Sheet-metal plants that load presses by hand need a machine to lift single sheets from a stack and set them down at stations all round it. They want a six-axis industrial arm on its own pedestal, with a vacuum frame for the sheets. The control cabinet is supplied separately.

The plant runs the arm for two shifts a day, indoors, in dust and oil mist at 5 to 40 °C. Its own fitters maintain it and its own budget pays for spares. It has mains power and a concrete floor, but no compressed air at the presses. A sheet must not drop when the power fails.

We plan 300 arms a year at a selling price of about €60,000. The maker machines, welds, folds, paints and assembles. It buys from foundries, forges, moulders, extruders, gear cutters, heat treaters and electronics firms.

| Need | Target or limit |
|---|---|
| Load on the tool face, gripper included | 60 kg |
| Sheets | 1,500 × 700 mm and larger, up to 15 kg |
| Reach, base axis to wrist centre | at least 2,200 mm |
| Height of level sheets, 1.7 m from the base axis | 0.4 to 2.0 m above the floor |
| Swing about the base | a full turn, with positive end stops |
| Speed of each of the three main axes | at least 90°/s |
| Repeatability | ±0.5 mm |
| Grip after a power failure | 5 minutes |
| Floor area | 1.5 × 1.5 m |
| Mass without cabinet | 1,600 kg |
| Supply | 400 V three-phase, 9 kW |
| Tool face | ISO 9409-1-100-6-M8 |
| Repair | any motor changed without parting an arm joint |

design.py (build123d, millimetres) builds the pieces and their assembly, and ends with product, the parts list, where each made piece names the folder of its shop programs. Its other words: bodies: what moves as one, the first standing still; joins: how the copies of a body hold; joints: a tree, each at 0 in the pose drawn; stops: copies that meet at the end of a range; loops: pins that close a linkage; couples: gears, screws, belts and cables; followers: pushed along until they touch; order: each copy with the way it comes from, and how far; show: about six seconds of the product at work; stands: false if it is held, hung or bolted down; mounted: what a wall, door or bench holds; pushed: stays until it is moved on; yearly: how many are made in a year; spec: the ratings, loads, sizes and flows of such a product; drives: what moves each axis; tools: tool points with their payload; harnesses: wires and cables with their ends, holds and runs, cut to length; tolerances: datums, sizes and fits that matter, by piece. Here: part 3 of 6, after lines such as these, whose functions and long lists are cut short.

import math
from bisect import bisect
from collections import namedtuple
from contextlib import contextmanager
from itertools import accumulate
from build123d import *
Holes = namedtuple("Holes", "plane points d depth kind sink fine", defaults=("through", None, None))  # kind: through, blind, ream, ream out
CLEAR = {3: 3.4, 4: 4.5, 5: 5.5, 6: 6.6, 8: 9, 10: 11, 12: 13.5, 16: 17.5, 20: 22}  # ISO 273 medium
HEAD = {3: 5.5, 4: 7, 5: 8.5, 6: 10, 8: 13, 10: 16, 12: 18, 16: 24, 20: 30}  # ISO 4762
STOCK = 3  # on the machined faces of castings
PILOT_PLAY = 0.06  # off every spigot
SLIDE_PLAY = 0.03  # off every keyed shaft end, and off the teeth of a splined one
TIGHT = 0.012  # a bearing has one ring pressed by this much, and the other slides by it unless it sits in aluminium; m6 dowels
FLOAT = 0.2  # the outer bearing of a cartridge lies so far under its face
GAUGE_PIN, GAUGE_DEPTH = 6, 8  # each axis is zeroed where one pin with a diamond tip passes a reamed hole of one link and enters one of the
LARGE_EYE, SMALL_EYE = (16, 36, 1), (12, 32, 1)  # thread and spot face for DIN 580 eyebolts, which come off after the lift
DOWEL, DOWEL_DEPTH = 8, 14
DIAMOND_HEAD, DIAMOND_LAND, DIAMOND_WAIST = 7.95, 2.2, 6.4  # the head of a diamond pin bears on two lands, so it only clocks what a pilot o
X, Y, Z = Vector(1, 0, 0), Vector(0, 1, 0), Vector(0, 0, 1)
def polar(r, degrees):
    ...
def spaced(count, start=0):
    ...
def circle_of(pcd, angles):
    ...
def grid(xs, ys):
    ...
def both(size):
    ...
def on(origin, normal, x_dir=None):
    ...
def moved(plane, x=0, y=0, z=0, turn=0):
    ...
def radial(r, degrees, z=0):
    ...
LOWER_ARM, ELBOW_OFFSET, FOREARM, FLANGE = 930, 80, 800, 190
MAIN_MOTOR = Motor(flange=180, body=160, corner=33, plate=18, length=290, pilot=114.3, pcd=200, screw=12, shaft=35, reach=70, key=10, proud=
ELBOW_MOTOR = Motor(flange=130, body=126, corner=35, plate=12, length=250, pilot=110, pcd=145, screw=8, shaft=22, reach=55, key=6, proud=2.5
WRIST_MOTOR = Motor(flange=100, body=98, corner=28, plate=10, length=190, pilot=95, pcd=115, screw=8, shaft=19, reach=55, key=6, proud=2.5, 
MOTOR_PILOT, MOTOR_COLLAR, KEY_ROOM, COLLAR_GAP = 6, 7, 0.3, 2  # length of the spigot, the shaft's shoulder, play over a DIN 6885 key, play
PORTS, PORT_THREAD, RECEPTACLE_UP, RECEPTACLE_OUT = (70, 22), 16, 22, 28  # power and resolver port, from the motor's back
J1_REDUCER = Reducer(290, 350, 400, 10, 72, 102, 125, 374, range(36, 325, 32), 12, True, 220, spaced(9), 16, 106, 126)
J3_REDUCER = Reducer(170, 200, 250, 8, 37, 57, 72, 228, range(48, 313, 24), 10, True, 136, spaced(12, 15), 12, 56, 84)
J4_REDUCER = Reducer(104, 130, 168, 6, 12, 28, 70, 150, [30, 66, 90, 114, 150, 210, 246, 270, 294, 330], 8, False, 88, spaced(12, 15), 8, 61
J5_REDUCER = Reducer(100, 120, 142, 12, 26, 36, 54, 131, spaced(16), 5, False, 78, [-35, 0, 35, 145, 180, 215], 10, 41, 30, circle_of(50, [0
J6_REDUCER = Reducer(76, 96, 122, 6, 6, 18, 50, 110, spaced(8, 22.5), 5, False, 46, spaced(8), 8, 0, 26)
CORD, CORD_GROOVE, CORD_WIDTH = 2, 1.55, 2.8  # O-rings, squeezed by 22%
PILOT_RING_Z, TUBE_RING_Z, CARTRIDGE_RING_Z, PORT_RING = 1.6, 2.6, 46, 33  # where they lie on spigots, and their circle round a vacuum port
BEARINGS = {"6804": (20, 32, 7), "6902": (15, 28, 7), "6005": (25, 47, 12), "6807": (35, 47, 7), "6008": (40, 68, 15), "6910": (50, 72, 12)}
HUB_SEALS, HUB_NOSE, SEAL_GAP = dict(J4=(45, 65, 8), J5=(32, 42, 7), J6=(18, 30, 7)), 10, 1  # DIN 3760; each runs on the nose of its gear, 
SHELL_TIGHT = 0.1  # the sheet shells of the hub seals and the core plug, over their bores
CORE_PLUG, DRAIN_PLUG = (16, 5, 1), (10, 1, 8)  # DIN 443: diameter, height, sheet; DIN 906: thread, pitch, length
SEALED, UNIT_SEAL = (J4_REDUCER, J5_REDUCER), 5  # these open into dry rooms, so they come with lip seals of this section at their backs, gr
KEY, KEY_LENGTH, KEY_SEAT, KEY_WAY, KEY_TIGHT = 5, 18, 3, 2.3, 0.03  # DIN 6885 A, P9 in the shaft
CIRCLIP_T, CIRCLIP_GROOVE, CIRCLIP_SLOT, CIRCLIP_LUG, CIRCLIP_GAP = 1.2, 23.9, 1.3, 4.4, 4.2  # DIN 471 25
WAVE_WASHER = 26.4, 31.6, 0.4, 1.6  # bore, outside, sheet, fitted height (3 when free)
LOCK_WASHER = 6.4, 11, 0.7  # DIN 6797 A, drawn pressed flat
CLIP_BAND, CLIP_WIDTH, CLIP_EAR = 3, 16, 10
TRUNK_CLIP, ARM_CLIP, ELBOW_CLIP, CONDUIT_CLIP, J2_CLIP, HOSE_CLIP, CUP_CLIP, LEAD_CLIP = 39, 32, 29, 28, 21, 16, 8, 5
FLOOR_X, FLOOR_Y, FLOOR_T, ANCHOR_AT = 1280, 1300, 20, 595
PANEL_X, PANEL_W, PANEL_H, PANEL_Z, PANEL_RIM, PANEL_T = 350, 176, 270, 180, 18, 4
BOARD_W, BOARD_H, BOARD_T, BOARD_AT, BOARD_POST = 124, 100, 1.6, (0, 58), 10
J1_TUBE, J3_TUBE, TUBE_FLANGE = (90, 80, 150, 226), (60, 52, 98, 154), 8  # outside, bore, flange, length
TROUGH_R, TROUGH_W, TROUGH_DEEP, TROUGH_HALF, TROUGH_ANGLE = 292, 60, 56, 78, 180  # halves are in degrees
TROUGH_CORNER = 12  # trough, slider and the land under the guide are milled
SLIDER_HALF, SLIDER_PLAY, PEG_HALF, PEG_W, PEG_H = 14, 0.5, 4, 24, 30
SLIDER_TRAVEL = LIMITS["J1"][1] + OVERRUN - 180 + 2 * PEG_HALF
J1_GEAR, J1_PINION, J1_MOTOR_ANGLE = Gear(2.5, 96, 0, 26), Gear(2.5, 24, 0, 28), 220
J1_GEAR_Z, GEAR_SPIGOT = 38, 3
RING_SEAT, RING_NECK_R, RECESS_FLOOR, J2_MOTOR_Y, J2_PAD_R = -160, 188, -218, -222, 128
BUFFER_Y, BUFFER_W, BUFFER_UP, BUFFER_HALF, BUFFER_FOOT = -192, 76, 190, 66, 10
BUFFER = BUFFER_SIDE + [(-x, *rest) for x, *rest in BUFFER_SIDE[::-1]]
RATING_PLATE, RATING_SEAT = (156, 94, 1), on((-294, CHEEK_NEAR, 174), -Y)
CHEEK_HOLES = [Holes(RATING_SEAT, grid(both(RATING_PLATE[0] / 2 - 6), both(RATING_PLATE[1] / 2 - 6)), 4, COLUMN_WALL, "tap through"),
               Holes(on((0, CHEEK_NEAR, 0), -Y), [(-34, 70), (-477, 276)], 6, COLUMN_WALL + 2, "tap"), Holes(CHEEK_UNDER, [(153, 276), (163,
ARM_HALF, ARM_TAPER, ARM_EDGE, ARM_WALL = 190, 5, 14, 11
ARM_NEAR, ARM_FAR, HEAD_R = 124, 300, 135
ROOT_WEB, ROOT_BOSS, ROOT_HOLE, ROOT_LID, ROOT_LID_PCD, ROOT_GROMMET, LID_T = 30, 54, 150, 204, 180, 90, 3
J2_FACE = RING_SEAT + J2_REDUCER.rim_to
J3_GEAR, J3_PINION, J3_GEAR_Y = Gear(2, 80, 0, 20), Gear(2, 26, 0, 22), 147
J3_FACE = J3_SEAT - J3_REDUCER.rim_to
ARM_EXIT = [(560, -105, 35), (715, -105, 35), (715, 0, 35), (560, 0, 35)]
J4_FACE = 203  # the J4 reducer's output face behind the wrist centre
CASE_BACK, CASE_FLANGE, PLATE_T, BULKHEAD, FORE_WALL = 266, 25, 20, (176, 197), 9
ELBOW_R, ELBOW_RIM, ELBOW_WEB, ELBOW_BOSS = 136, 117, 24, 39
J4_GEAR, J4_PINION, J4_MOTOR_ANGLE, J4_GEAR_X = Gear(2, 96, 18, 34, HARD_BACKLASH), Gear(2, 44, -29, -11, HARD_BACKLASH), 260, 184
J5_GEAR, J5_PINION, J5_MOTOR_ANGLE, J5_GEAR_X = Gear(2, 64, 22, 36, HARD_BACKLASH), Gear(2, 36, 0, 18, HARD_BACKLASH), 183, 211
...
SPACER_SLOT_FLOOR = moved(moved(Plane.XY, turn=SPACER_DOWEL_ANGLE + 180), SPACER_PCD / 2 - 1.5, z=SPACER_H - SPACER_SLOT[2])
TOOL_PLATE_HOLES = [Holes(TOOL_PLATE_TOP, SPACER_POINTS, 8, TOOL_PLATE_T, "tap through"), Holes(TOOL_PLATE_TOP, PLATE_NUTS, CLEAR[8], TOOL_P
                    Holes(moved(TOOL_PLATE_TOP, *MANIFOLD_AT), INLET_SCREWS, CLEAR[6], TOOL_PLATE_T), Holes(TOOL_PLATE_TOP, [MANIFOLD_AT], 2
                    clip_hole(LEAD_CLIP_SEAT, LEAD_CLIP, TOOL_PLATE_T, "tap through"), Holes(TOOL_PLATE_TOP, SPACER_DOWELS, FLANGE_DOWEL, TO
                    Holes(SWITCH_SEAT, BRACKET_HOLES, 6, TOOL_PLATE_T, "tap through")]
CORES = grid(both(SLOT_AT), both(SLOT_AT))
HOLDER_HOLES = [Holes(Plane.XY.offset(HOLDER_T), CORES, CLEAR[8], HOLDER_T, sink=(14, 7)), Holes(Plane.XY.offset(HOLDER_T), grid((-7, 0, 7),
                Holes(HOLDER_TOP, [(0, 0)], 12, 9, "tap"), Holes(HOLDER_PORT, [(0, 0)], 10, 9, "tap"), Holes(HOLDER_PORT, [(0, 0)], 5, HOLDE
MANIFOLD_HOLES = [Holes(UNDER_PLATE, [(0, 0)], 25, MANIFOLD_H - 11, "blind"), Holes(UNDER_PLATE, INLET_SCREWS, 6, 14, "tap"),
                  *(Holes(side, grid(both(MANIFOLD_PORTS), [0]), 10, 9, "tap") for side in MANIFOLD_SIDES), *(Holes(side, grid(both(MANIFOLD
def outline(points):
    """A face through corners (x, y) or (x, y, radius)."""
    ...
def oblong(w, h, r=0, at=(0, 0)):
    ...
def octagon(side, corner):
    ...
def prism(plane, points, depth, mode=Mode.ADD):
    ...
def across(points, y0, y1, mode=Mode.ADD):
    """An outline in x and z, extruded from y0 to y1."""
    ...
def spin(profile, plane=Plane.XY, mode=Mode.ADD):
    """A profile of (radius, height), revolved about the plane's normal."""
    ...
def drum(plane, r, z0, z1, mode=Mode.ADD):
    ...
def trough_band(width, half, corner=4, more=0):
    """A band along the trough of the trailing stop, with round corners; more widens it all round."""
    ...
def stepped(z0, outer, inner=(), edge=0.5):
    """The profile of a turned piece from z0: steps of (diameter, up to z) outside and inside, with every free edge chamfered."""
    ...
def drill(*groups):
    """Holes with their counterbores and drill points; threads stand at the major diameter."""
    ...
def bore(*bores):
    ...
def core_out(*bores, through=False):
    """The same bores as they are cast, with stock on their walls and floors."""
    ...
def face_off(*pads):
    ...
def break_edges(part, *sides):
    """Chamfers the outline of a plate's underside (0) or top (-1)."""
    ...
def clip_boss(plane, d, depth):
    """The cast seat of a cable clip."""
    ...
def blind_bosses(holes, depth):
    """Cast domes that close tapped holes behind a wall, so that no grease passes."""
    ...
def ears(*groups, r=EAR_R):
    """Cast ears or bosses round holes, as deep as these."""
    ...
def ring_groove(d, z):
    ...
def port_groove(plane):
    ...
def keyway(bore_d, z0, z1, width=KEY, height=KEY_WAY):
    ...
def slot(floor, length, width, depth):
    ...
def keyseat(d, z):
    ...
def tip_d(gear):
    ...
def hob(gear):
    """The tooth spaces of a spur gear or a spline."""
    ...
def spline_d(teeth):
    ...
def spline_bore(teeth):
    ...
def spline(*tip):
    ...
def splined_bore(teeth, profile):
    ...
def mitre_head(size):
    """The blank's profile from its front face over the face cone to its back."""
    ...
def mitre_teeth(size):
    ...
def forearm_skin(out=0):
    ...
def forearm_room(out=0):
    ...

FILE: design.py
def forearm_casting():
    with BuildPart() as forearm:
        add(forearm_skin())
        prism(SIDE, oblong(*SIDE_PAD), -50)
        clip_boss(ELBOW_CLIP_SEAT, ELBOW_CLIP, 22)
        spin([(0, -70), (45, -70), (28, 0), (ELBOW_BUFFER[0] / 2, 0), (ELBOW_BUFFER[0] / 2, ELBOW_BUFFER[2]), (0, ELBOW_BUFFER[2])], ELBOW_BUFFER_SEAT)
        ears(CASE_EARS, *FLANK_EARS)
        add(forearm_room(), mode=Mode.SUBTRACT)
        spin([(0, -80), (34, -80), (17, -16, 8), (0, -16)], ELBOW_BUFFER_SEAT, Mode.SUBTRACT)
        prism(moved(SIDE, z=-FORE_WALL), oblong(SIDE_PAD[0] - 2 * FORE_WALL, SIDE_PAD[1] - 2 * FORE_WALL, 5, SIDE_PAD[3]), -50, Mode.SUBTRACT)
        for post in SIDE_SCREWS:
            drum(moved(SIDE, *post), SIDE_POST / 2, -SIDE_HOLES.depth, 0)
        clip_boss(CROWN_CLIP_SEAT, HOSE_CLIP, 12)
        prism(FILTER_SEAT, oblong(76, 24, 10, (-15, 0)), -20)
        ears(FORE_EYE, r=SMALL_EYE[1] / 2)
        drum(NOSE_SCREW.plane, NOSE_BOSS_R, -NOSE_SCREW.depth, STOCK)
        drum(moved(ELBOW_SEAT, *FORE_GAUGES[0].points[0]), GAUGE_LUG / 2, -14, 0)
        spin([(0, STOCK), (ELBOW_R, STOCK), (ELBOW_R, -30, 30), (J3_REDUCER.body / 2 - 8, -J3_DEPTH - ELBOW_WEB, 15), (0, -J3_DEPTH - ELBOW_WEB)], ELBOW_SEAT)
        blind_bosses(FORE_CARRIER_HOLES, ELBOW_BOSS)
        # the gear case behind the bulkhead
        wheels = [(PLATE, J4_GEAR), *((moved(PLATE, *at), stage[1]) for at, stage in zip(WRIST_MOTORS_AT, WRIST_STAGES))]
        for plane, gear in wheels:
            drum(plane, tip_d(gear) / 2 + GEAR_ROOM + FORE_WALL + 1, BULKHEAD[0] - CASE_BACK, 0)
        for plane, gear in wheels:
            drum(plane, tip_d(gear) / 2 + GEAR_ROOM, BULKHEAD[1] - CASE_BACK, STOCK, Mode.SUBTRACT)
        drum(Plane.YZ, SEAL_BOSS[0] / 2, BULKHEAD[0] - SEAL_BOSS[1], BULKHEAD[0])
        prism(SIDE, ELBOW_EXIT, -75, Mode.SUBTRACT)
        core_out(*FORE_BORES, through=True)
    return forearm.part


def make_forearm():
    with BuildPart() as forearm:
        add(forearm_casting())
        face_off(*FORE_PADS, NOSE_SCREW_SEAT)
        bore(*FORE_BORES)
        drill(FORE_CARRIER_HOLES, NOSE_HOLES, CASE_HOLES, CASE_DOWELS, SIDE_HOLES, FILTER_HOLES, ELBOW_BUFFER_HOLE, *FORE_GAUGES, CASE_EARS, *FLANK_EARS,
              FORE_EYE, NOSE_SCREW, *J3_OUTLET, clip_hole(ELBOW_CLIP_SEAT, ELBOW_CLIP), clip_hole(CROWN_CLIP_SEAT, HOSE_CLIP, CROWN_THREAD, "tap through"))
    return forearm.part


def make_motor_plate():
    with BuildPart() as plate:
        prism(Plane.XY, PLATE_OUTLINE, PLATE_T)
        break_edges(plate, 0, -1)
        bore(*PLATE_BORES)
        drill(*PLATE_MOTOR_HOLES, PLATE_HOLES, PLATE_DOWEL_HOLES, PLATE_OIL)
    return plate.part


def side_plate_threads():
    top = Plane.XY.offset(SIDE_T)
    return [Holes(moved(top, *BOX_AT), BOX_SCREWS, 6, SIDE_T, "tap through"), Holes(moved(top, *VALVE_AT), VALVE_SCREWS, 6, SIDE_T, "tap through"),
            clip_hole(CONDUIT_CLIP_SEAT, CONDUIT_CLIP, SIDE_T, "tap through")]


def make_side_plate():
    with BuildPart() as plate:
        prism(Plane.XY, SIDE_PLATE, SIDE_T)
        break_edges(plate, 0, -1)
        drill(*SIDE_PLATE_HOLES, *side_plate_threads())
    return plate.part


# ================================================================ spur gears
def centre_gear_profile(gear, reducer, tube):
    return stepped(0, [(tip_d(gear), gear.z1)], [(reducer.shaft, GEAR_SPIGOT), (tube[0] + 4, gear.z1)])


def centre_gear_holes(gear, reducer, tube):
    return Holes(Plane.XY.offset(gear.z1), circle_of((reducer.shaft + tube[0] + 4) / 2 + 1, spaced(8)), CLEAR[5], gear.z1 - GEAR_SPIGOT)


def pinion_profile(gear, motor):
    """z = 0 is the seat of the draw screw's washer; the hub ends on the motor shaft's shoulder."""
    hub, end = motor.shaft + 15, motor.reach + 1 - MOTOR_COLLAR
    outer = [(hub, gear.z0)] * (gear.z0 > 0) + [(tip_d(gear), gear.z1), (hub, end)]
    return stepped(min(gear.z0, 0), outer, [(motor.shaft + 7, 0)] * (gear.z0 < 0) + [(motor.shaft, end)])


def nested_bore(gear, teeth, axis, size):
    """The steps inside a gear: its spline, then the seal and the bearing of the next gear."""
    (_, seal, seal_w), (_, ring, ring_w) = HUB_SEALS[axis], BEARINGS[size]
    return [(spline_bore(teeth), gear.z1 - ring_w - SEAL_GAP - seal_w), (seal, gear.z1 - ring_w), (ring + TIGHT, gear.z1)]


J4_GEAR_PROFILE = stepped(-HUB_NOSE, [(HUB_SEALS["J4"][0], 0), (50 + TIGHT, 12), (56, J4_GEAR.z0), (tip_d(J4_GEAR), J4_GEAR.z1)], nested_bore(J4_GEAR, J4_SHAFT[2], "J5", "6807"))
J5_GEAR_PROFILE = stepped(-HUB_NOSE, [(HUB_SEALS["J5"][0], 0), (35 + TIGHT, 7), (39, J5_GEAR.z0), (tip_d(J5_GEAR), J5_GEAR.z1)], nested_bore(J5_GEAR, J5_SHAFT[2], "J6", "6804"), 0.3)
J6_GEAR_PROFILE = stepped(-HUB_NOSE, [(HUB_SEALS["J6"][0], 0), (20 + TIGHT, 7), (23.5, J6_GEAR.z0), (tip_d(J6_GEAR), J6_GEAR.z1), (23.5, 26), (20 + TIGHT, 33)], [(spline_bore(J6_SHAFT[2]), CORE_PLUG_Z), (CORE_PLUG[0], 33)], 0.4)


def centre_gear(gear, reducer, tube):
    with BuildPart() as wheel:
        spin(centre_gear_profile(gear, reducer, tube))
        drill(centre_gear_holes(gear, reducer, tube))
        hob(gear)
    return wheel.part


def splined_gear(profile, gear, teeth):
    with BuildPart() as wheel:
        spin(profile)
        splined_bore(teeth, profile)
        hob(gear)
    return wheel.part


def pinion(gear, motor):
    with BuildPart() as wheel:
        spin(pinion_profile(gear, motor))
        keyway(motor.shaft, 0, motor.reach, motor.key, motor.proud + KEY_ROOM)
        hob(gear)
    return wheel.part


def make_j1_gear():
    return centre_gear(J1_GEAR, J1_REDUCER, J1_TUBE)


def make_j3_gear():
    return centre_gear(J3_GEAR, J3_REDUCER, J3_TUBE)


def make_j4_gear():
    return splined_gear(J4_GEAR_PROFILE, J4_GEAR, J4_SHAFT[2])


def make_j5_gear():
    return splined_gear(J5_GEAR_PROFILE, J5_GEAR, J5_SHAFT[2])


def make_j6_gear():
    return splined_gear(J6_GEAR_PROFILE, J6_GEAR, J6_SHAFT[2])


def make_j1_pinion():
    return pinion(J1_PINION, MAIN_MOTOR)


def make_j3_pinion():
    return pinion(J3_PINION, ELBOW_MOTOR)


def make_j4_pinion():
    return pinion(J4_PINION, WRIST_MOTOR)


def make_j5_pinion():
    return pinion(J5_PINION, WRIST_MOTOR)


def make_j6_pinion():
    return pinion(J6_PINION, WRIST_MOTOR)


# ================================================================ nested shafts: z = 0 at the front shoulder
def shaft_profile(size, span):
    d, inside, teeth = size
    return stepped(-SHAFT_END, [(spline_d(teeth), 0), (d, span), (spline_d(teeth), span + SHAFT_END)])[:-2] + [(inside / 2, span + SHAFT_END), (inside / 2, -SHAFT_END)]


def shaft_ends(size, span):
    return (size[2], span, 1), (size[2], 0, -1)


def shaft(size, span):
    with BuildPart() as bar:
        spin(shaft_profile(size, span))
        for tip in shaft_ends(size, span):
            spline(*tip)
    return bar.part


def make_j4_shaft():
    return shaft(J4_SHAFT, J4_SPAN)


def make_j5_shaft():
    return shaft(J5_SHAFT, J5_SPAN)


def make_j6_shaft():
    return shaft(J6_SHAFT, J6_SPAN)


# ================================================================ mitre gears: the apex is the origin
def mitre_profile(size, shank, inside=()):
    head = mitre_head(size)
    outer = [(shank[0][0] / 2, size[2]), *stepped(size[2], shank)[2:-2]]
    inner = stepped(head[0][1], [(100, shank[-1][1])], inside)[4:]
    return head + outer + inner


def pulley_shank(cartridge):
    return [(19, cartridge[3]), (BEARINGS["6902"][0] + TIGHT, cartridge[4]), (STUB_D, cartridge[4] + PULLEY_END)]


J5_DRIVE_MITRE = mitre_profile(LARGE_MITRE, [(47, J4_FACE - 15 - CROSS_X), (40 + TIGHT, J5_FRONT - CROSS_X)], [(BEARINGS["6804"][1] + SLIDE_PLAY, NESTED_SEAT + 14), (29, NESTED_SEAT + 16), (spline_bore(J5_SHAFT[2]), J5_FRONT - CROSS_X)])
J6_DRIVE_MITRE = mitre_profile(SMALL_MITRE, [(23.5, NESTED_SEAT), (20 + TIGHT, J6_FRONT - CROSS_X)], [(spline_bore(J6_SHAFT[2]), J6_FRONT - CROSS_X)])
J5_CROSS_MITRE = mitre_profile(LARGE_MITRE, pulley_shank(FAR_CARTRIDGE))
J6_CROSS_MITRE = mitre_profile(SMALL_MITRE, pulley_shank(NEAR_CARTRIDGE))
J6_INPUT_MITRE = mitre_profile(SMALL_MITRE, [(30, J6_BEARING_Z), (25 + TIGHT, J6_BEARING_Z + 16), (20, J6_FACE - J6_REDUCER.length), (spline_d(J6_SHAFT[2]), J6_FACE - J6_REDUCER.length + SHAFT_END)])
J6_INPUT_SPLINE, J6_CIRCLIP_Z = (J6_SHAFT[2], J6_FACE - J6_REDUCER.length), J6_BEARING_Z + BEARINGS["6005"][2]


def drive_mitre(profile, size, teeth):
    with BuildPart() as gear:
        spin(profile)
        splined_bore(teeth, profile)
        mitre_teeth(size)
    return gear.part


def cross_mitre(profile, size, cartridge):
    with BuildPart() as gear:
        spin(profile)
        keyseat(STUB_D, cartridge[4] + STUB_KEY)
        mitre_teeth(size)
    return gear.part


def make_j5_drive_mitre():
    return drive_mitre(J5_DRIVE_MITRE, LARGE_MITRE, J5_SHAFT[2])


def make_j6_drive_mitre():
    return drive_mitre(J6_DRIVE_MITRE, SMALL_MITRE, J6_SHAFT[2])


def make_j5_cross_mitre():
    return cross_mitre(J5_CROSS_MITRE, LARGE_MITRE, FAR_CARTRIDGE)


def make_j6_cross_mitre():
    return cross_mitre(J6_CROSS_MITRE, SMALL_MITRE, NEAR_CARTRIDGE)


def make_j6_input_mitre():
    with BuildPart() as gear:
        spin(J6_INPUT_MITRE)
        spin(oblong(2, CIRCLIP_SLOT, at=(CIRCLIP_GROOVE / 2 + 1, J6_CIRCLIP_Z + CIRCLIP_SLOT / 2)), mode=Mode.SUBTRACT)
        spline(*J6_INPUT_SPLINE)
        mitre_teeth(SMALL_MITRE)
    return gear.part


def cartridge_profile(size):
    body, flange, _, start, end = size
    _, seat, width = BEARINGS["6902"]
    trunnion = [(BEARINGS["6910"][0] - TIGHT, BAND + TRUNNION_FLOAT)] * (start < BAND)
    outer = [*trunnion, (body - PILOT_PLAY, FORK_SIDE + SHIM), (flange, FORK_SIDE + CARTRIDGE_FLANGE)] + [(42, end)] * (end > FORK_SIDE + CARTRIDGE_FLANGE)
    nose = [(outer[0][0] / 2 - 2.5, start - 1), (outer[0][0] / 2, start + 1.5)]  # clears the large drive mitre
    return nose + stepped(start - 1, outer, [(seat + TIGHT, start + width), (seat - 3, end - width - FLOAT), (seat + TIGHT, end)])[2:]


def cartridge_holes(size):
    return Holes(Plane.XY.offset(FORK_SIDE + CARTRIDGE_FLANGE), circle_of(size[2], spaced(4, 45)), CLEAR[4], CARTRIDGE_FLANGE, sink=(9,))


def cartridge(size):
    with BuildPart() as sleeve:
        spin(cartridge_profile(size))
        spin(ring_groove(size[0] - PILOT_PLAY, CARTRIDGE_RING_Z), mode=Mode.SUBTRACT)
        drill(cartridge_holes(size))
    return sleeve.part


def make_near_cartridge():
    return cartridge(NEAR_CARTRIDGE)


def make_far_cartridge():
    return cartridge(FAR_CARTRIDGE)


def shim(size):
    with BuildPart() as ring:
        with BuildSketch():
            Circle(size[1] / 2)
            Circle(size[0] / 2 + 0.2, mode=Mode.SUBTRACT)
            with Locations(*cartridge_holes(size).points):
                Circle(CLEAR[4] / 2, mode=Mode.SUBTRACT)
        extrude(amount=SHIM)
    return ring.part


def make_near_shim():
    return shim(NEAR_CARTRIDGE)


def make_far_shim():
    return shim(FAR_CARTRIDGE)


# ================================================================ eccentric posts of the tension rollers: z = 0 on the cheek
def post_foot(size):
    return size[4] - FORK_SIDE + BELT_MIDDLE - ROLLER[2] / 2


def post_profile(size):
    return stepped(0, [(POST_D, post_foot(size)), (ROLLER[0] - SLIDE_PLAY, post_foot(size) + ROLLER[2] - 0.5)])


def post_holes(size):
    """For the screw that clamps it, and for the pin spanner that turns it."""
    height = post_foot(size) + ROLLER[2] - 0.5
    return Holes(Plane.XY.offset(height), [(-POST_THROW, 0)], CLEAR[6], height), Holes(radial(POST_D / 2, 0, (post_foot(size) - (ROLLER_W - ROLLER[2]) / 2) / 2), [(0, 0)], 3, 6, "blind")


def tension_post(size):
    with BuildPart() as post:
        spin(post_profile(size))
        drill(*post_holes(size))
    return post.part


def make_near_tension_post():
    return tension_post(NEAR_CARTRIDGE)


def make_far_tension_post():
    return tension_post(FAR_CARTRIDGE)


# ================================================================ wrist
def ball_slice(half):
    """The wrist's ball between two planes across J5."""
    r = math.sqrt(BALL_R ** 2 - half ** 2)
    with BuildSketch() as slice_:
        with BuildLine():
            ThreePointArc((r, -half), (BALL_R, 0), (r, half))
            Polyline((r, half), (0, half), (0, -half), (r, -half))
        make_face()
    revolve(slice_.sketch, Axis.Y)


def wrist_fork_casting():
    side = FORK_SIDE + STOCK
    with BuildPart() as fork:
        ball_slice(side)
        prism(Plane.YZ.offset(50), oblong(2 * side, 2 * NECK_HALF, 8), NECK_END - 50)
        spin([(0, NECK_END), (NECK_D / 2, NECK_END), (NECK_D / 2, J4_FACE + NECK_PILOT + STOCK), (0, J4_FACE + NECK_PILOT + STOCK)], Plane.YZ)
        drum(Plane.XZ, 2 * J4_FACE, -side, side, Mode.INTERSECT)  # the cheeks run on across the neck's flange
        prism(FORK_GAUGES[0].plane, oblong(2 * GAUGE_LUG, GAUGE_LUG, 7, (J4_REDUCER.case_pcd / 2 - GAUGE_LUG / 2, 0)), -FORK_GAUGES[0].depth)
        drum(Plane.XZ, BALL_R + 3, -BAND - BAND_GAP, BAND + BAND_GAP, Mode.SUBTRACT)
        for side in both(1):
            across([(x, side * z) for x, z in THROAT_EDGE], -BAND - BAND_GAP, BAND + BAND_GAP, Mode.SUBTRACT)
        core_out(FORK_BORES[0])
        core_out(*FORK_BORES[1:3], through=True)
        core_out(*FORK_BORES[3:])
    return fork.part


def make_wrist_fork():
    with BuildPart() as fork:
        add(wrist_fork_casting())
        face_off(*FORK_PADS)
        bore(*FORK_BORES)
        drill(*CARTRIDGE_HOLES, *FORK_COVER_HOLES, *FORK_POST_HOLES, J5_CASE_HOLES, FORK_CARRIER_HOLES, FORK_DOWELS, *NECK_GREASE, *NECK_BUFFERS, *FORK_GAUGES)
    return fork.part


def tilting_body_casting():
    with BuildPart() as tilt:
        ball_slice(BAND)
        prism(Plane.XY.offset(60), oblong(2 * BELL_NECK, 2 * BAND, 16), BELL_FROM - 58)
        spin([(0, BELL_FROM), (BELL_NECK + 7, BELL_FROM), (BELL_D / 2, BELL_RIM, 5), (BELL_TOP_D / 2, BELL_TOP + STOCK), (0, BELL_TOP + STOCK)])
        prism(Plane(Rot(0, 0, J6_GAUGE_ANGLE) * Plane.XZ.offset(-GAUGE_LUG / 2).location), BELL_LUG, GAUGE_LUG)
        for side in both(1):  # pockets behind the fork's cheeks
            pocket = outline(oblong(TILT_POCKET[1] - TILT_POCKET[0], 2 * BAND, 5, (sum(TILT_POCKET) / 2, side * (BAND + TILT_WEB / 2))))
            revolve(Rot(0, 90 - TILT_POCKET_SPAN / 2, 0) * pocket, Axis.Y, TILT_POCKET_SPAN, mode=Mode.SUBTRACT)
        core_out(*TILT_BORES)
    return tilt.part


def make_tilting_body():
    with BuildPart() as tilt:
        add(tilting_body_casting())
        face_off(*TILT_PADS)
        bore(*TILT_BORES)
        drill(TILT_CARRIER_HOLES, TILT_DOWELS, J6_CASE_HOLES, *TILT_GREASE, *TILT_PASSAGES, *TILT_GAUGES)
    return tilt.part


def cover_form(size, wall=0):
    """The dome of a wrist cover and its hood over the belt; with a wall, the room under them."""
    hood, waist, _ = size
    rim = math.sqrt(BALL_R ** 2 - FORK_SIDE ** 2)
    with BuildPart() as form:
        with BuildSketch(Plane.XZ):
            with BuildLine():
                ThreePointArc((wall - rim, 0), (1.3 * wall - waist, COVER_TIP / 2), (wall - CAP_D / 2, COVER_TIP - wall))
                Polyline((wall - CAP_D / 2, COVER_TIP - wall), (0, COVER_TIP - wall), (0, 0), (wall - rim, 0))
            make_face()
        revolve(axis=Axis.Z)
        half, lean = COVER_HALF - wall, (hood - wall) * math.tan(math.radians(4))
        prism(Plane.YZ.offset(20), [(-half, 0), (half, 0), (half - lean, hood - wall, 18 - wall), (lean - half, hood - wall, 18 - wall)], CROSS_X - 20)
        revolve(Plane.YZ.offset(CROSS_X) * outline([(0, 0), (0, hood - wall), (lean - half, hood - wall, 18 - wall), (-half, 0)]), Axis((CROSS_X, 0, 0), Z), 180)
    return form.part


def cover_casting(size):
    with BuildPart() as room:
        add(cover_form(size, COVER_WALL))
        for at in COVER_SCREWS:
            spin([(0, 0), (7, 0), (10, COVER_TIP), (0, COVER_TIP)], moved(Plane.XY, *at), Mode.SUBTRACT)
    with BuildPart() as cover:
        add(cover_form(size))
        add(room.part, mode=Mode.SUBTRACT)
    return cover.part


def cover_holes(size):
    return Holes(PLUG_HOLE.plane, COVER_SCREWS, CLEAR[5], COVER_TIP, sink=(10, COVER_TIP - size[2]))


def wrist_cover(size, *holes):
    with BuildPart() as cover:
        add(cover_casting(size))
        bore(PLUG_HOLE)
        drill(cover_holes(size), *holes)
    return cover.part


def make_near_cover():
    return wrist_cover(NEAR_COVER, HOOD_HOLES)


def make_far_cover():
    return wrist_cover(FAR_COVER)


FLANGE_PROFILE = stepped(-3, [(88, 0), (FLANGE_D, FLANGE - J6_FACE)], [(J6_REDUCER.carrier, 0), (0, FLANGE - J6_FACE - 6), (FLANGE_RECESS, FLANGE - J6_FACE)])


def make_tool_flange():
    with BuildPart() as flange:
        spin(FLANGE_PROFILE)
        drill(*FLANGE_HOLES, *FLANGE_RIM_HOLES)
    return flange.part


# ================================================================ gripper
RING_PROFILE = stepped(-SPIGOT, [(FLANGE_RECESS - PILOT_PLAY, 0), (RING_D, RING_T)], [(SPACER_BORE, RING_T - 6), (FLANGE_RECESS, RING_T)])
SPACER_PROFILE = stepped(-SPIGOT, [(FLANGE_RECESS - PILOT_PLAY, 0), (RING_D, SPACER_H - SPACER_HEAD), (SPACER_HEAD_D, SPACER_H)], [(SPACER_BORE, SPACER_H)])


def make_adapter_ring():
    with BuildPart() as ring:
        spin(RING_PROFILE)
        drill(*RING_HOLES)
    return ring.part


def make_tool_spacer():
    with BuildPart() as spacer:
        spin(SPACER_PROFILE)
        spin([(SPACER_D / 2, SPACER_FOOT), (RING_D / 2 + 1, SPACER_FOOT), (RING_D / 2 + 1, SPACER_H - SPACER_HEAD), (SPACER_D / 2, SPACER_H - SPACER_HEAD)], mode=Mode.SUBTRACT)
        drill(*SPACER_HOLES)
        slot(SPACER_SLOT_FLOOR, *SPACER_SLOT)
    return spacer.part


def make_tool_plate():
    with BuildPart() as plate:
        with BuildSketch():
            RectangleRounded(TOOL_PLATE_W, TOOL_PLATE_L, 8)
        extrude(amount=TOOL_PLATE_T)
        break_edges(plate, 0, -1)
        drill(*TOOL_PLATE_HOLES)
    return plate.part

def rail_section():
    face, lip, floor = RAIL / 2, RAIL / 2 - SLOT_LIP, RAIL / 2 - SLOT_DEEP
    half = [(face + 1, SLOT / 2), (lip, SLOT / 2), (lip, SLOT_WIDE / 2), (lip - 2.5, SLOT_WIDE / 2), (floor, SLOT / 2 + 1)]
    with BuildSketch() as profile:
        RectangleRounded(RAIL, RAIL, 3)
        with Locations(*[Rot(0, 0, a) * Pos(0, s) for a in spaced(4) for s in both(SLOT_AT)]):
            add(outline(half + [(x, -y) for x, y in half[::-1]]), mode=Mode.SUBTRACT)
        with Locations(*CORES):
            Circle(RAIL_CORE / 2, mode=Mode.SUBTRACT)
        with Locations(*grid(both(face - 5.2), both(face - 5.2))):
            Rectangle(5.4, 5.4, mode=Mode.SUBTRACT)
        add(outline(octagon(2 * SLOT_AT - RAIL_WEB, 6)), mode=Mode.SUBTRACT)
        side = [(SLOT_AT + RAIL_WEB / 2, 13), (floor - 1, 13), (lip - 3.5, 7.5), (face - 2.5, 7.5)]
        with PolarLocations(0, 4):
            add(outline(side + [(x, -y) for x, y in side[::-1]]), mode=Mode.SUBTRACT)
    return profile.sketch


def rail_threads(length):
    return [Holes(on((0, 0, side * length / 2), Z * side), CORES, 8, 28, "tap through") for side in both(1)]


def rail_bolts(at):
    return Holes(on((0, RAIL / 2, 0), Y), [(x, z + side * at) for side in both(1) for x, z in CORES], CLEAR[8], RAIL)


def rail(length, *holes):
    with BuildPart() as bar:
        extrude(rail_section(), amount=length / 2, both=True)
        drill(*holes)
    return bar.part


def make_long_rail():
    return rail(LONG_RAIL, *rail_threads(LONG_RAIL), rail_bolts(INNER_RAIL_Y))


def make_end_rail():
    return rail(END_RAIL, rail_bolts((FRAME_W - RAIL) / 2))


def make_inner_rail():
    return rail(INNER_RAIL, *rail_threads(INNER_RAIL))


HOLDER_SECTION = [(-RAIL / 2, 0), (RAIL / 2, 0), (RAIL / 2, -HOLDER_REACH), (RAIL / 2 + HOLDER_HEAD, -HOLDER_REACH, 2), (RAIL / 2 + HOLDER_HEAD, HOLDER_T, 6), (-RAIL / 2, HOLDER_T, 2)]


def make_cup_holder():
    with BuildPart() as holder:
        prism(Plane.YZ.offset(-HOLDER_W / 2), HOLDER_SECTION, HOLDER_W)
        drill(*HOLDER_HOLES)
    return holder.part


def make_manifold():
    with BuildPart() as block:
        with BuildSketch():
            Rectangle(MANIFOLD, MANIFOLD)
        extrude(amount=MANIFOLD_H)
        port_groove(UNDER_PLATE)
        drill(*MANIFOLD_HOLES)
    return block.part


# ================================================================ bought: servo motors, z = 0 on the flange, the shaft along +z
def motor_rooms(m):
    """Radius, from and to of the rooms for the winding, the brake and the resolver."""
    return (0.4 * m.body, -0.6 * m.length, -m.plate - 10), (0.34 * m.body, -0.8 * m.length, -0.64 * m.length), (0.24 * m.body, -0.95 * m.length, -0.85 * m.length)


def motor_ports(m):
    return [on((m.body / 2, 0, back - m.length), X, Z) for back in PORTS]


def make_motor_housing(m):
    pilot = m.pilot - PILOT_PLAY
    with BuildPart() as housing:
        prism(Plane.XY, oblong(m.flange, m.flange, m.flange / 12), -m.plate)
        prism(Plane.XY, octagon(m.body, m.corner), -m.length)
        chamfer(housing.faces().sort_by(Axis.Z)[0].edges(), 4)
        for share in (0.62, 0.83):  # joints of the brake and resolver covers
            extrude(Plane.XY.offset(-share * m.length) * (outline(octagon(m.body + 2, m.corner)) - outline(octagon(m.body - 2, m.corner))), amount=1, dir=Z, mode=Mode.SUBTRACT)
        spin([(0, 0), (pilot / 2, 0), *ring_groove(pilot, PILOT_RING_Z), (pilot / 2, MOTOR_PILOT - 0.5), (pilot / 2 - 0.5, MOTOR_PILOT), (0, MOTOR_PILOT)])
        for at in circle_of(0.8 * m.body, spaced(4, 45)):  # sunk screws of the end cover
            spin(oblong(1, 4, at=(4, 2)), moved(Plane.XY, *at, -m.length), Mode.SUBTRACT)
            prism(moved(Plane.XY, *at, -m.length), circle_of(3.5, spaced(6)), 2, Mode.SUBTRACT)
        for room in motor_rooms(m):
            drum(Plane.XY, *room, Mode.SUBTRACT)
        drum(Plane.XY, m.shaft / 2 + 4.05, -0.96 * m.length, MOTOR_PILOT, Mode.SUBTRACT)
        drill(Holes(Plane.XY, circle_of(m.pcd, spaced(4, 45)), CLEAR[m.screw], m.plate), *(Holes(port, [(0, 0)], PORT_THREAD, 8) for port in motor_ports(m)))
    return housing.part


def make_motor_ring(m, k):
    """The stator winding (0), the spring brake (1) or the resolver (2)."""
    r, z0, z1 = motor_rooms(m)[k]
    with BuildPart() as ring:
        spin(stepped(z0, [(2 * r, z1)], [(m.shaft + 9 if k else m.body / 2 + 1.5, z1)], 1))
    return ring.part


def make_motor_rotor(m):
    _, z0, z1 = motor_rooms(m)[0]
    with BuildPart() as rotor:
        spin(stepped(-0.95 * m.length, [(m.shaft + 8, z0 + 0.3), (m.body / 2, z1 - 0.3), (m.shaft + 8, MOTOR_COLLAR), (m.shaft - SLIDE_PLAY, m.reach)]))
        with BuildSketch(on((m.shaft / 2 + m.proud, 0, (m.reach + MOTOR_COLLAR) / 2), X, Z)):
            SlotOverall(m.reach - 15, m.key - 0.02)
        extrude(amount=-2 * m.proud)
        drum(Plane.XY, m.draw / 2, m.reach - 22, m.reach, Mode.SUBTRACT)
    return rotor.part


def make_receptacle():
    """A swivelling M23 angle socket; its mouth looks along +x."""
    with BuildPart() as socket:
        spin(stepped(-7, [(PORT_THREAD, 0), (28, RECEPTACLE_UP + 15)], edge=1))
        drum(on((0, 0, RECEPTACLE_UP), X), 12, 0, RECEPTACLE_OUT)
    return socket.part


# ================================================================ bought: cycloidal reducers, z = 0 on the output face
def pin_ring(r, play):
    """Where the case's pin ring and main bearings reach into the carrier."""
    a, b, outer = 0.4 * r.length + play, 0.7 * r.length - play, r.carrier / 2 + play
    return [(outer, a), (outer - 3, a), (outer - 3, b), (outer, b)]


def input_collar(r, play):
    """Where the input's own bearings hold it in the carrier."""
    return oblong(4 + 2 * play, 8 + 2 * play, at=(r.shaft / 2 + 1, r.length / 2))


def unit_seals(r):
    """The part that holds each seal, the diameter that it runs on, and where it starts; a hollow input has one at each end."""
    back = r.length - UNIT_SEAL
    return [("case", r.carrier, back), ("carrier", r.shaft, back)] * (r in SEALED) + [("carrier", r.shaft, 15)] * (r is J4_REDUCER)


def seal_seats(r, part):
    for holder, d, z in unit_seals(r):
        if holder == part:
            drum(Plane.XY, d / 2 + UNIT_SEAL, z, z + UNIT_SEAL, Mode.SUBTRACT)


def groove_at(r):
    """The O-ring lies on the side of the flange that enters the housing."""
    return r.rim_from - 8 if r is J5_REDUCER else r.rim_to + 5


def make_reducer_case(r):
    body = r.body - PILOT_PLAY
    front = [(body / 2 - 1, r.case_from), (body / 2, r.case_from + 2), (body / 2, r.rim_from)] * (r.case_from < r.rim_from)
    with BuildPart() as case:
        spin([(r.carrier / 2 + 0.1, r.case_from), *front, (r.rim / 2, r.rim_from), (r.rim / 2, r.rim_to), (body / 2, r.rim_to),
              (body / 2, r.length - 1), (body / 2 - 1, r.length), (r.carrier / 2 + 0.1, r.length), *pin_ring(r, 0.1)[::-1]])
        spin(ring_groove(body, groove_at(r)), mode=Mode.SUBTRACT)
        seal_seats(r, "case")
        drill(Holes(Plane.XY.offset(r.rim_to), case_points(r), r.case_screw if r.case_tapped else CLEAR[r.case_screw], r.rim_to - r.rim_from))
        if r is J4_REDUCER:
            drill(Holes(Plane.XY.offset(r.rim_to), circle_of(r.case_pcd, [J4_GAUGE_ANGLE]), CLEAR[GAUGE_PIN], r.rim_to - r.rim_from))
    return case.part


def make_reducer_carrier(r):
    spigot, inside = (r.carrier - PILOT_PLAY) / 2, r.shaft / 2 + 0.1
    with BuildPart() as carrier:
        spin([(inside, 0), (spigot - 0.6, 0), (spigot, 0.6), *pin_ring(r, -PILOT_PLAY / 2), (spigot, r.length), (inside, r.length)])
        spin(input_collar(r, 0.05), mode=Mode.SUBTRACT)
        seal_seats(r, "carrier")
        if r is J1_REDUCER:
            spin(ring_groove(2 * spigot, PILOT_RING_Z), mode=Mode.SUBTRACT)
        if r.dowels:
            drill(Holes(UNDER_PLATE, r.dowels, DOWEL + SLIDE_PLAY, 11, "blind"))
        if r.grip:
            drill(Holes(Plane.XY.offset(r.length), carrier_points(r), CLEAR[r.out_screw], r.length, sink=(HEAD[r.out_screw] + 1, r.length - r.grip)))
        else:
            drill(Holes(UNDER_PLATE, carrier_points(r), r.out_screw, 16))
    return carrier.part


J1_INPUT_END, J3_INPUT_END = J1_REDUCER.rim_to + J1_GEAR_Z + GEAR_SPIGOT, J3_GEAR_Y - J3_FACE + GEAR_SPIGOT
J2_INPUT_END, J5_INPUT_END = J2_FACE - J2_MOTOR_Y - MOTOR_COLLAR - COLLAR_GAP, FAR_CARTRIDGE[4] - J5_FACE


def make_hollow_input(gear, r, tube, end):
    with BuildPart() as sleeve:
        spin(stepped(15, [(r.shaft - SLIDE_PLAY, end)], [(tube[0] + 4, end)]))
        spin(input_collar(r, 0))
        drill(Holes(Plane.XY.offset(end), centre_gear_holes(gear, r, tube).points, 5, 16))
    return sleeve.part


def make_keyed_input(r, end, motor):
    floor = end - motor.reach + 5
    with BuildPart() as sleeve:
        spin(stepped(14, [(r.shaft, end)], [(7, floor), (motor.shaft, end)]))
        spin(input_collar(r, 0))
        keyway(motor.shaft, floor, end, motor.key, motor.proud + KEY_ROOM)
    return sleeve.part


def make_splined_input(r, end, teeth):
    profile = stepped(14, [(r.shaft, end)], [(spline_d(teeth) + 1, end - SHAFT_END - 1), (spline_bore(teeth), end)])
    with BuildPart() as sleeve:
        spin(profile)
        spin(input_collar(r, 0))
        splined_bore(teeth, profile)
    return sleeve.part


def make_stub_input():
    with BuildPart() as stub:
        spin(stepped(10, [(J5_REDUCER.shaft, J5_INPUT_END), (STUB_D, J5_INPUT_END + PULLEY_END)]))
        spin(input_collar(J5_REDUCER, 0))
        keyseat(STUB_D, J5_INPUT_END + STUB_KEY)
    return stub.part


# ================================================================ bought: bearings, seals, belts
def make_bearing_ring(name, outer):
    d, outside, width = BEARINGS[name]
    race, play = (d + outside) / 4, 0.05 * outer
    groove = [(race + play, 0), (race + play, width / 3 + play), (race - 1 + play, width / 3 + play), (race - 1 + play, 2 * width / 3 - play), (race + play, 2 * width / 3 - play), (race + play, width)]
    ring = stepped(0, [(outside, width)], [(d, width)], 0.4)
    with BuildPart() as bearing:
        spin(ring[:4] + groove[::-1] if outer else groove + ring[4:])
    return bearing.part


def make_core_plug():
    d, height, sheet = CORE_PLUG
    r = (d + SHELL_TIGHT) / 2
    with BuildPart() as plug:
        spin([(0, 0), (r, 0, 1.5 * sheet), (r, height), (r - sheet, height), (r - sheet, sheet, sheet / 2), (0, sheet)])
    return plug.part


def make_lip_seal(d, outside, width):
    h = (outside - d) / 2
    shares = [(0.93, 0), (1, 0.1), (1, 1), (0.74, 1), (0.74, 0.28), (0.3, 0.28), (0.32, 0.95), (0.2, 0.95), (0, 0.72), (0.2, 0.28), (0.22, 0)]
    with BuildPart() as seal:
        spin([(d / 2 + a * h, b * width) for a, b in shares])
    return seal.part


def make_hub_seal(d, bore, width):
    return make_lip_seal(d, bore + SHELL_TIGHT, width)


def make_unit_seal(d):
    return make_lip_seal(d, d + 2 * UNIT_SEAL, UNIT_SEAL)


def make_o_ring(d):
    """Its free cord, which the groove's floor and a bore of diameter d squeeze by a fifth."""
    with BuildPart() as ring:
        with Locations((0, 0, CORD_WIDTH / 2)):
            Torus((d - CORD_GROOVE) / 2, CORD / 2)
    return ring.part


def make_port_ring():
    with BuildPart() as ring:
        with Locations((0, 0, -CORD_GROOVE / 2)):
            Torus(PORT_RING / 2, CORD / 2)
    return ring.part


def make_circlip():
    inner = CIRCLIP_GROOVE / 2
    with BuildPart() as ring:
        with BuildSketch():
            with Locations((0, 0.6)):
                Circle(inner + 2.4)
            Rectangle(CIRCLIP_GAP + 8, inner + CIRCLIP_LUG + 1, align=(Align.CENTER, Align.MAX))
            Circle(inner + CIRCLIP_LUG, mode=Mode.INTERSECT)
            Circle(inner, mode=Mode.SUBTRACT)
            Rectangle(CIRCLIP_GAP, 2 * inner, align=(Align.CENTER, Align.MAX), mode=Mode.SUBTRACT)
            with Locations(*grid(both(CIRCLIP_GAP / 2 + 2), [-inner - 1.8])):
                Circle(1, mode=Mode.SUBTRACT)
        extrude(amount=CIRCLIP_T)
    return ring.part


def make_wave_washer():
    *rims, sheet, height = WAVE_WASHER
    waves = [Edge.make_spline([(*polar(d / 2, a), (height - sheet) * (1 + math.cos(math.radians(3 * a))) / 2) for a in spaced(36)], periodic=True) for d in rims]
    with BuildPart() as washer:
        extrude(Face.make_surface_from_curves(*waves), amount=sheet, dir=Z)
    return washer.part


PULLEY_R, ROLLER_R = PULLEY_TEETH * BELT_PITCH / (2 * math.pi), ROLLER[1] / 2 + BELT_BACK


def bush_cone(length):
    r = TAPER_BUSH[0] / 2
    return [(0, PULLEY_END - length), (r - length * math.tan(math.radians(TAPER_BUSH[2])), PULLEY_END - length), (r, PULLEY_END), (0, PULLEY_END)]


def make_pulley(flanged):
    """z = 0 on the shoulder of its shaft."""
    teeth, start, (flange, sheet) = 2 * (PULLEY_R - BELT_LAND), PULLEY_END - PULLEY_W, PULLEY_FLANGE
    rim = [(flange, start + sheet), (teeth, PULLEY_END - sheet), (flange, PULLEY_END)] if flanged else [(teeth, PULLEY_END)]
    with BuildPart() as pulley:
        spin(stepped(start, rim, edge=0.3))
        with BuildSketch(Plane.XY.offset(start + sheet * flanged)):
            with PolarLocations(teeth / 2, PULLEY_TEETH, 180 / PULLEY_TEETH):
                Polygon((0.2, -1.9), (0.2, 1.9), (-2.2, 1.1), (-2.2, -1.1), align=None)
        extrude(amount=PULLEY_W - 2 * sheet * flanged, mode=Mode.SUBTRACT)
        spin(bush_cone(PULLEY_W), mode=Mode.SUBTRACT)
        for at in BUSH_SCREWS:
            drum(moved(Plane.XY, *at, PULLEY_END), BUSH_SCREW[0] / 2, -BUSH_SCREW[1] - 4, 0, Mode.SUBTRACT)
    return pulley.part


def make_taper_bush():
    """Slit, and drawn shut on its shaft by the two grub screws that come with it."""
    with BuildPart() as bush:
        spin(bush_cone(TAPER_BUSH[1]))
        drum(Plane.XY, (STUB_D - TIGHT) / 2, 0, PULLEY_END, Mode.SUBTRACT)
        keyway(STUB_D, 0, PULLEY_END)
        prism(Plane.XY, oblong(TAPER_BUSH[0], BUSH_SLIT, at=(-TAPER_BUSH[0] / 2, 0)), PULLEY_END, Mode.SUBTRACT)
        *grubs, spare = (moved(Plane.XY, *at, PULLEY_END) for at in BUSH_SCREWS)
        for grub in grubs:
            drum(grub, BUSH_SCREW[0] / 2, -BUSH_SCREW[1], 0)
            prism(grub, circle_of(3.5, spaced(6)), -3, Mode.SUBTRACT)
        drum(spare, BUSH_SCREW[0] / 2, -TAPER_BUSH[1], 0, Mode.SUBTRACT)
    return bush.part


def make_tension_roller(shell):
    inside, outside, width = ROLLER
    start, end = ((width + side) / 2 for side in both(ROLLER_W))
    with BuildPart() as roller:
        spin(stepped(start, [(outside, end)], [(ROLLER_RECESS, 0.5), (POST_D + 0.1, width - 0.5), (ROLLER_RECESS, end)]) if shell else stepped(0, [(POST_D, width)], [(inside, width)]))
        spin(oblong(3 + 0.1 * shell, width / 2 + 0.1 * shell, at=(POST_D / 2, width / 2)), mode=Mode.SUBTRACT if shell else Mode.ADD)
    return roller.part


def belt_path(setting):
    """(length, curvature) of each stretch of the pitch line, from the free run on, with the post turned by this angle."""
    x, y = (a + b for a, b in zip(POST_AT, polar(POST_THROW, setting)))
    runs = [math.sqrt(dx ** 2 + y ** 2 - (PULLEY_R + ROLLER_R) ** 2) for dx in (x, CROSS_X - x)]
    dips = [math.atan2(PULLEY_R + ROLLER_R, run) - math.atan2(y, dx) for run, dx in zip(runs, (x, CROSS_X - x))]
    wraps = [(PULLEY_R * (math.pi + dip), -1 / PULLEY_R) for dip in dips]
    return [(CROSS_X, 0), wraps[0], (runs[0], 0), (ROLLER_R * sum(dips), 1 / ROLLER_R), (runs[1], 0), wraps[1]]


POST_SETTING = min(range(-90, 91), key=lambda angle: abs(sum(length for length, _ in belt_path(angle)) - BELT_TEETH * BELT_PITCH))


def make_belt():
    path = belt_path(POST_SETTING)

    def point(s, inward):
        x, y, heading = CROSS_X, -PULLEY_R, math.pi
        for length, curvature in path:
            run = min(s, length)
            half = run * curvature / 2
            chord = 2 * math.sin(half) / curvature if curvature else run
            x, y, heading, s = x + chord * math.cos(heading + half), y + chord * math.sin(heading + half), heading + 2 * half, s - run
        return x + inward * math.sin(heading), y - inward * math.cos(heading)
    backs = [[point(end - length * share, -BELT_BACK) for share in (1, 0.5, 0)] for (length, _), end in zip(path, accumulate(length for length, _ in path))]
    with BuildPart() as belt:
        extrude(Face(Wire([Edge.make_three_point_arc(*back) if curvature else Edge.make_line(*back[::2]) for back, (_, curvature) in zip(backs, path)])), amount=BELT_W / 2, both=True)
        prism(Plane.XY.offset(-BELT_W), [point((k + 0.5) * BELT_PITCH + u, BELT_LAND + h) for k in range(BELT_TEETH) for u, h in ((-1.7, 0), (-0.9, 1.9), (0.9, 1.9), (1.7, 0))], 2 * BELT_W, Mode.SUBTRACT)
    return belt.part


# ================================================================ bought: fasteners
def make_screw(standard, d, length):
    shank = [(0, -length), (0.4 * d, -length), (d / 2, 0.1 * d - length)]
    top = {"ISO4762": d, "ISO7380": 0.55 * d, "ISO10642": 0}[standard]
    head = {"ISO4762": [(d / 2, 0), (HEAD[d] / 2, 0), (HEAD[d] / 2, 0.9 * d), (HEAD[d] / 2 - 0.1 * d, d)],
            "ISO7380": [(d / 2, 0), (0.88 * d, 0), (0.88 * d, 0.3 * d, 0.4 * d), (0.4 * d, top)],
            "ISO10642": [(d / 2, -0.62 * d), (1.12 * d, 0)]}[standard]
    with BuildPart() as screw:
        spin([*shank, *head, (0, top)])
        with BuildSketch(Plane.XY.offset(top)):
            RegularPolygon((0.4 if standard == "ISO4762" else 0.31) * d, 6, major_radius=False)
        extrude(amount=-0.4 * d, mode=Mode.SUBTRACT)
    return screw.part


def make_washer(d, outside, t):
    with BuildPart() as washer:
        spin(stepped(0, [(outside, t)], [(d + 0.4, t)], 0.2))
    return washer.part


def make_toothed_washer():
    inside, outside, t = LOCK_WASHER
    with BuildPart() as washer:
        with BuildSketch():
            Circle(outside / 2)
            Circle(inside / 2, mode=Mode.SUBTRACT)
            with PolarLocations(outside / 2, 8):
                Rectangle(2.4, 1.6, mode=Mode.SUBTRACT)
        extrude(amount=t)
    return washer.part


def make_key():
    with BuildPart() as key:
        with BuildSketch():
            SlotOverall(KEY_LENGTH, KEY)
        extrude(amount=KEY)
    return key.part


def make_dowel(d, length):
    with BuildPart() as pin:
        spin(stepped(0, [(d + TIGHT, length)]))
    return pin.part


def make_diamond_pin(d, length):
    """The shank is round; the head has its lands on the y axis."""
    with BuildPart() as pin:
        spin(stepped(0, [(DIAMOND_HEAD, length)]))
        land = math.sqrt(DIAMOND_HEAD ** 2 - DIAMOND_LAND ** 2) / 2
        tip = land * DIAMOND_WAIST / (DIAMOND_WAIST - DIAMOND_LAND)
        prism(Plane.XY, [(DIAMOND_WAIST / 2, 0), (0, tip), (-DIAMOND_WAIST / 2, 0), (0, -tip)], length, Mode.INTERSECT)
        add(make_dowel(d, DOWEL_DEPTH))
    return pin.part


def hexagon(flats, z0, z1):
    prism(Plane.XY.offset(z0), circle_of(flats / math.cos(math.pi / 6), spaced(6)), z1 - z0)


def make_anchor():
    # an M16 floor anchor with its washer and nut; the 125 of it that are bonded into the slab are left off
    with BuildPart() as anchor:
        spin(stepped(-FLOOR_T, [(16, 0), (36, 3), (16, 30)]))
        hexagon(24, 3, 17)
    return anchor.part


def make_standoff():
    with BuildPart() as post:
        hexagon(5.5, 0, BOARD_POST)
        drum(Plane.XY, 1.5, -PANEL_T, 0)
        drum(Plane.XY, 1.5, BOARD_POST - 7, BOARD_POST, Mode.SUBTRACT)
    return post.part


def make_slot_nut(d):
    with BuildPart() as nut:
        prism(Plane.YZ.offset(-11), [(-6.75, 0), (-6.75, -4), (-4.35, -6.4), (4.35, -6.4), (6.75, -4), (6.75, 0), (3.9, 0), (3.9, 1.2), (-3.9, 1.2), (-3.9, 0)], 22)
        Hole(d / 2)
    return nut.part


def make_grease_plug():
    with BuildPart() as plug:
        spin(stepped(-8, [(10, 0), (15, 4)]))
        with BuildSketch(Plane.XY.offset(4)):
            RegularPolygon(2.5, 6, major_radius=False)
        extrude(amount=-4, mode=Mode.SUBTRACT)
    return plug.part


def make_drain_plug():
    d, _, length = DRAIN_PLUG
    with BuildPart() as plug:
        spin(stepped(-length, [(d, 0)]))
        with BuildSketch():
            RegularPolygon(2.5, 6, major_radius=False)
        extrude(amount=-4, mode=Mode.SUBTRACT)
    return plug.part


def make_clip(d):
    """A lined P-clip; the bundle runs along y."""
    with BuildPart() as clip:
        with BuildSketch(Plane.XZ):
            Rectangle(d / 2 + CLIP_EAR + 8, CLIP_BAND, align=Align.MIN)
            with Locations((0, d / 2 + CLIP_BAND)):
                Circle(d / 2 + CLIP_BAND)
                Circle(d / 2, mode=Mode.SUBTRACT)
        extrude(amount=CLIP_WIDTH / 2, both=True)
        drill(Holes(Plane.XY.offset(CLIP_BAND), clip_hole(Plane.XY, d).points, CLEAR[6], CLIP_BAND))
    return clip.part


def make_grommet():
    r = ROOT_GROMMET / 2
    with BuildPart() as grommet:
        spin([(r - 6, -4, 3), (r + 1.5, -4), (r + 1.5, 0), (r, 0), (r, LID_T), (r + 6, LID_T), (r + 6, LID_T + 4, 2), (r - 6, LID_T + 4, 3)])
    return grommet.part


def liner_band(opening):
    with BuildSketch() as band:
        add(Face(outline(opening).outer_wire().offset_2d(-0.05)))
        add(Face(outline(opening).outer_wire().offset_2d(-LINER_T)), mode=Mode.SUBTRACT)
    return band.sketch


def make_arm_liner():
    with BuildPart() as liner:
        extrude(Plane.XZ.offset(-ARM_FAR - LINER_PROUD) * liner_band(ARM_EXIT), amount=ARM_WALL + 2 * LINER_PROUD, dir=-Y)
    return liner.part


def make_elbow_liner():
    with BuildPart() as liner:
        extrude(SIDE * liner_band(ELBOW_EXIT), amount=75, dir=Y)
        add(forearm_skin(LINER_PROUD), mode=Mode.INTERSECT)
        add(forearm_room(-LINER_PROUD), mode=Mode.SUBTRACT)
    return liner.part


def make_tube_bush():
    """Goes over the tube's end or into the bore before it, and leaves the tube's whole width free."""
    outside, socket, inside = BUSH_D / 2 + 0.04, J3_TUBE[0] / 2 - 0.04, J3_TUBE[1] / 2
    with BuildPart() as bush:
        spin([(inside, 0), (socket, 0), (socket, -BUSH_L, 0.5), (outside, -BUSH_L), (outside, BUSH_MOUTH, 1), (inside, BUSH_MOUTH, 7)])
    return bush.part


def make_cover_plug():
    with BuildPart() as plug:
        spin([(0, -COVER_WALL - 3), (PLUG_D / 2 - 1, -COVER_WALL - 3), (PLUG_D / 2 + 1, -COVER_WALL - 0.5), (PLUG_D / 2, -COVER_WALL), (PLUG_D / 2, 0), (PLUG_D / 2 + 3.5, 0), (PLUG_D / 2 + 3.5, 2, 1), (0, 2)])
    return plug.part


# ================================================================ bought: buffers, sockets, vacuum equipment
def make_rear_buffer():
    with BuildPart() as block:
        across(BUFFER, -BUFFER_W / 2, BUFFER_W / 2)
        drill(Holes(Plane.XY.offset(100), BUFFER_HOLES.points, CLEAR[10], 100, sink=(18, 100 - BUFFER_FOOT)))
    return block.part


def make_stud_buffer(d, height, stud_d, stud_length):
    with BuildPart() as block:
        spin([(0, -stud_length), (stud_d / 2, -stud_length), (stud_d / 2, 0), (d / 2, 0), (d / 2, height, 4), (0, height)])
    return block.part


def make_j1_buffer():
    """A straight bar, as it lies bent in the trough."""
    with BuildPart() as block:
        extrude(Pos(0, 0, -TROUGH_DEEP) * trough_band(TROUGH_W, (TROUGH_HALF - SLIDER_HALF - SLIDER_TRAVEL) / 2, TROUGH_CORNER), amount=TROUGH_DEEP, dir=Z)
    return block.part


def make_elbow_buffer():
    post, outside, width = ELBOW_BUFFER
    with BuildPart() as ring:
        spin(stepped(0, [(outside, width)], [(post + POST_PLAY, width)], 3))
    return ring.part


def make_rating_plate():
    with BuildPart() as plate:
        prism(Plane.XY, oblong(*RATING_PLATE[:2], 4), RATING_PLATE[2])
        drill(Holes(Plane.XY.offset(RATING_PLATE[2]), CHEEK_HOLES[0].points, CLEAR[4], RATING_PLATE[2]))
    return plate.part
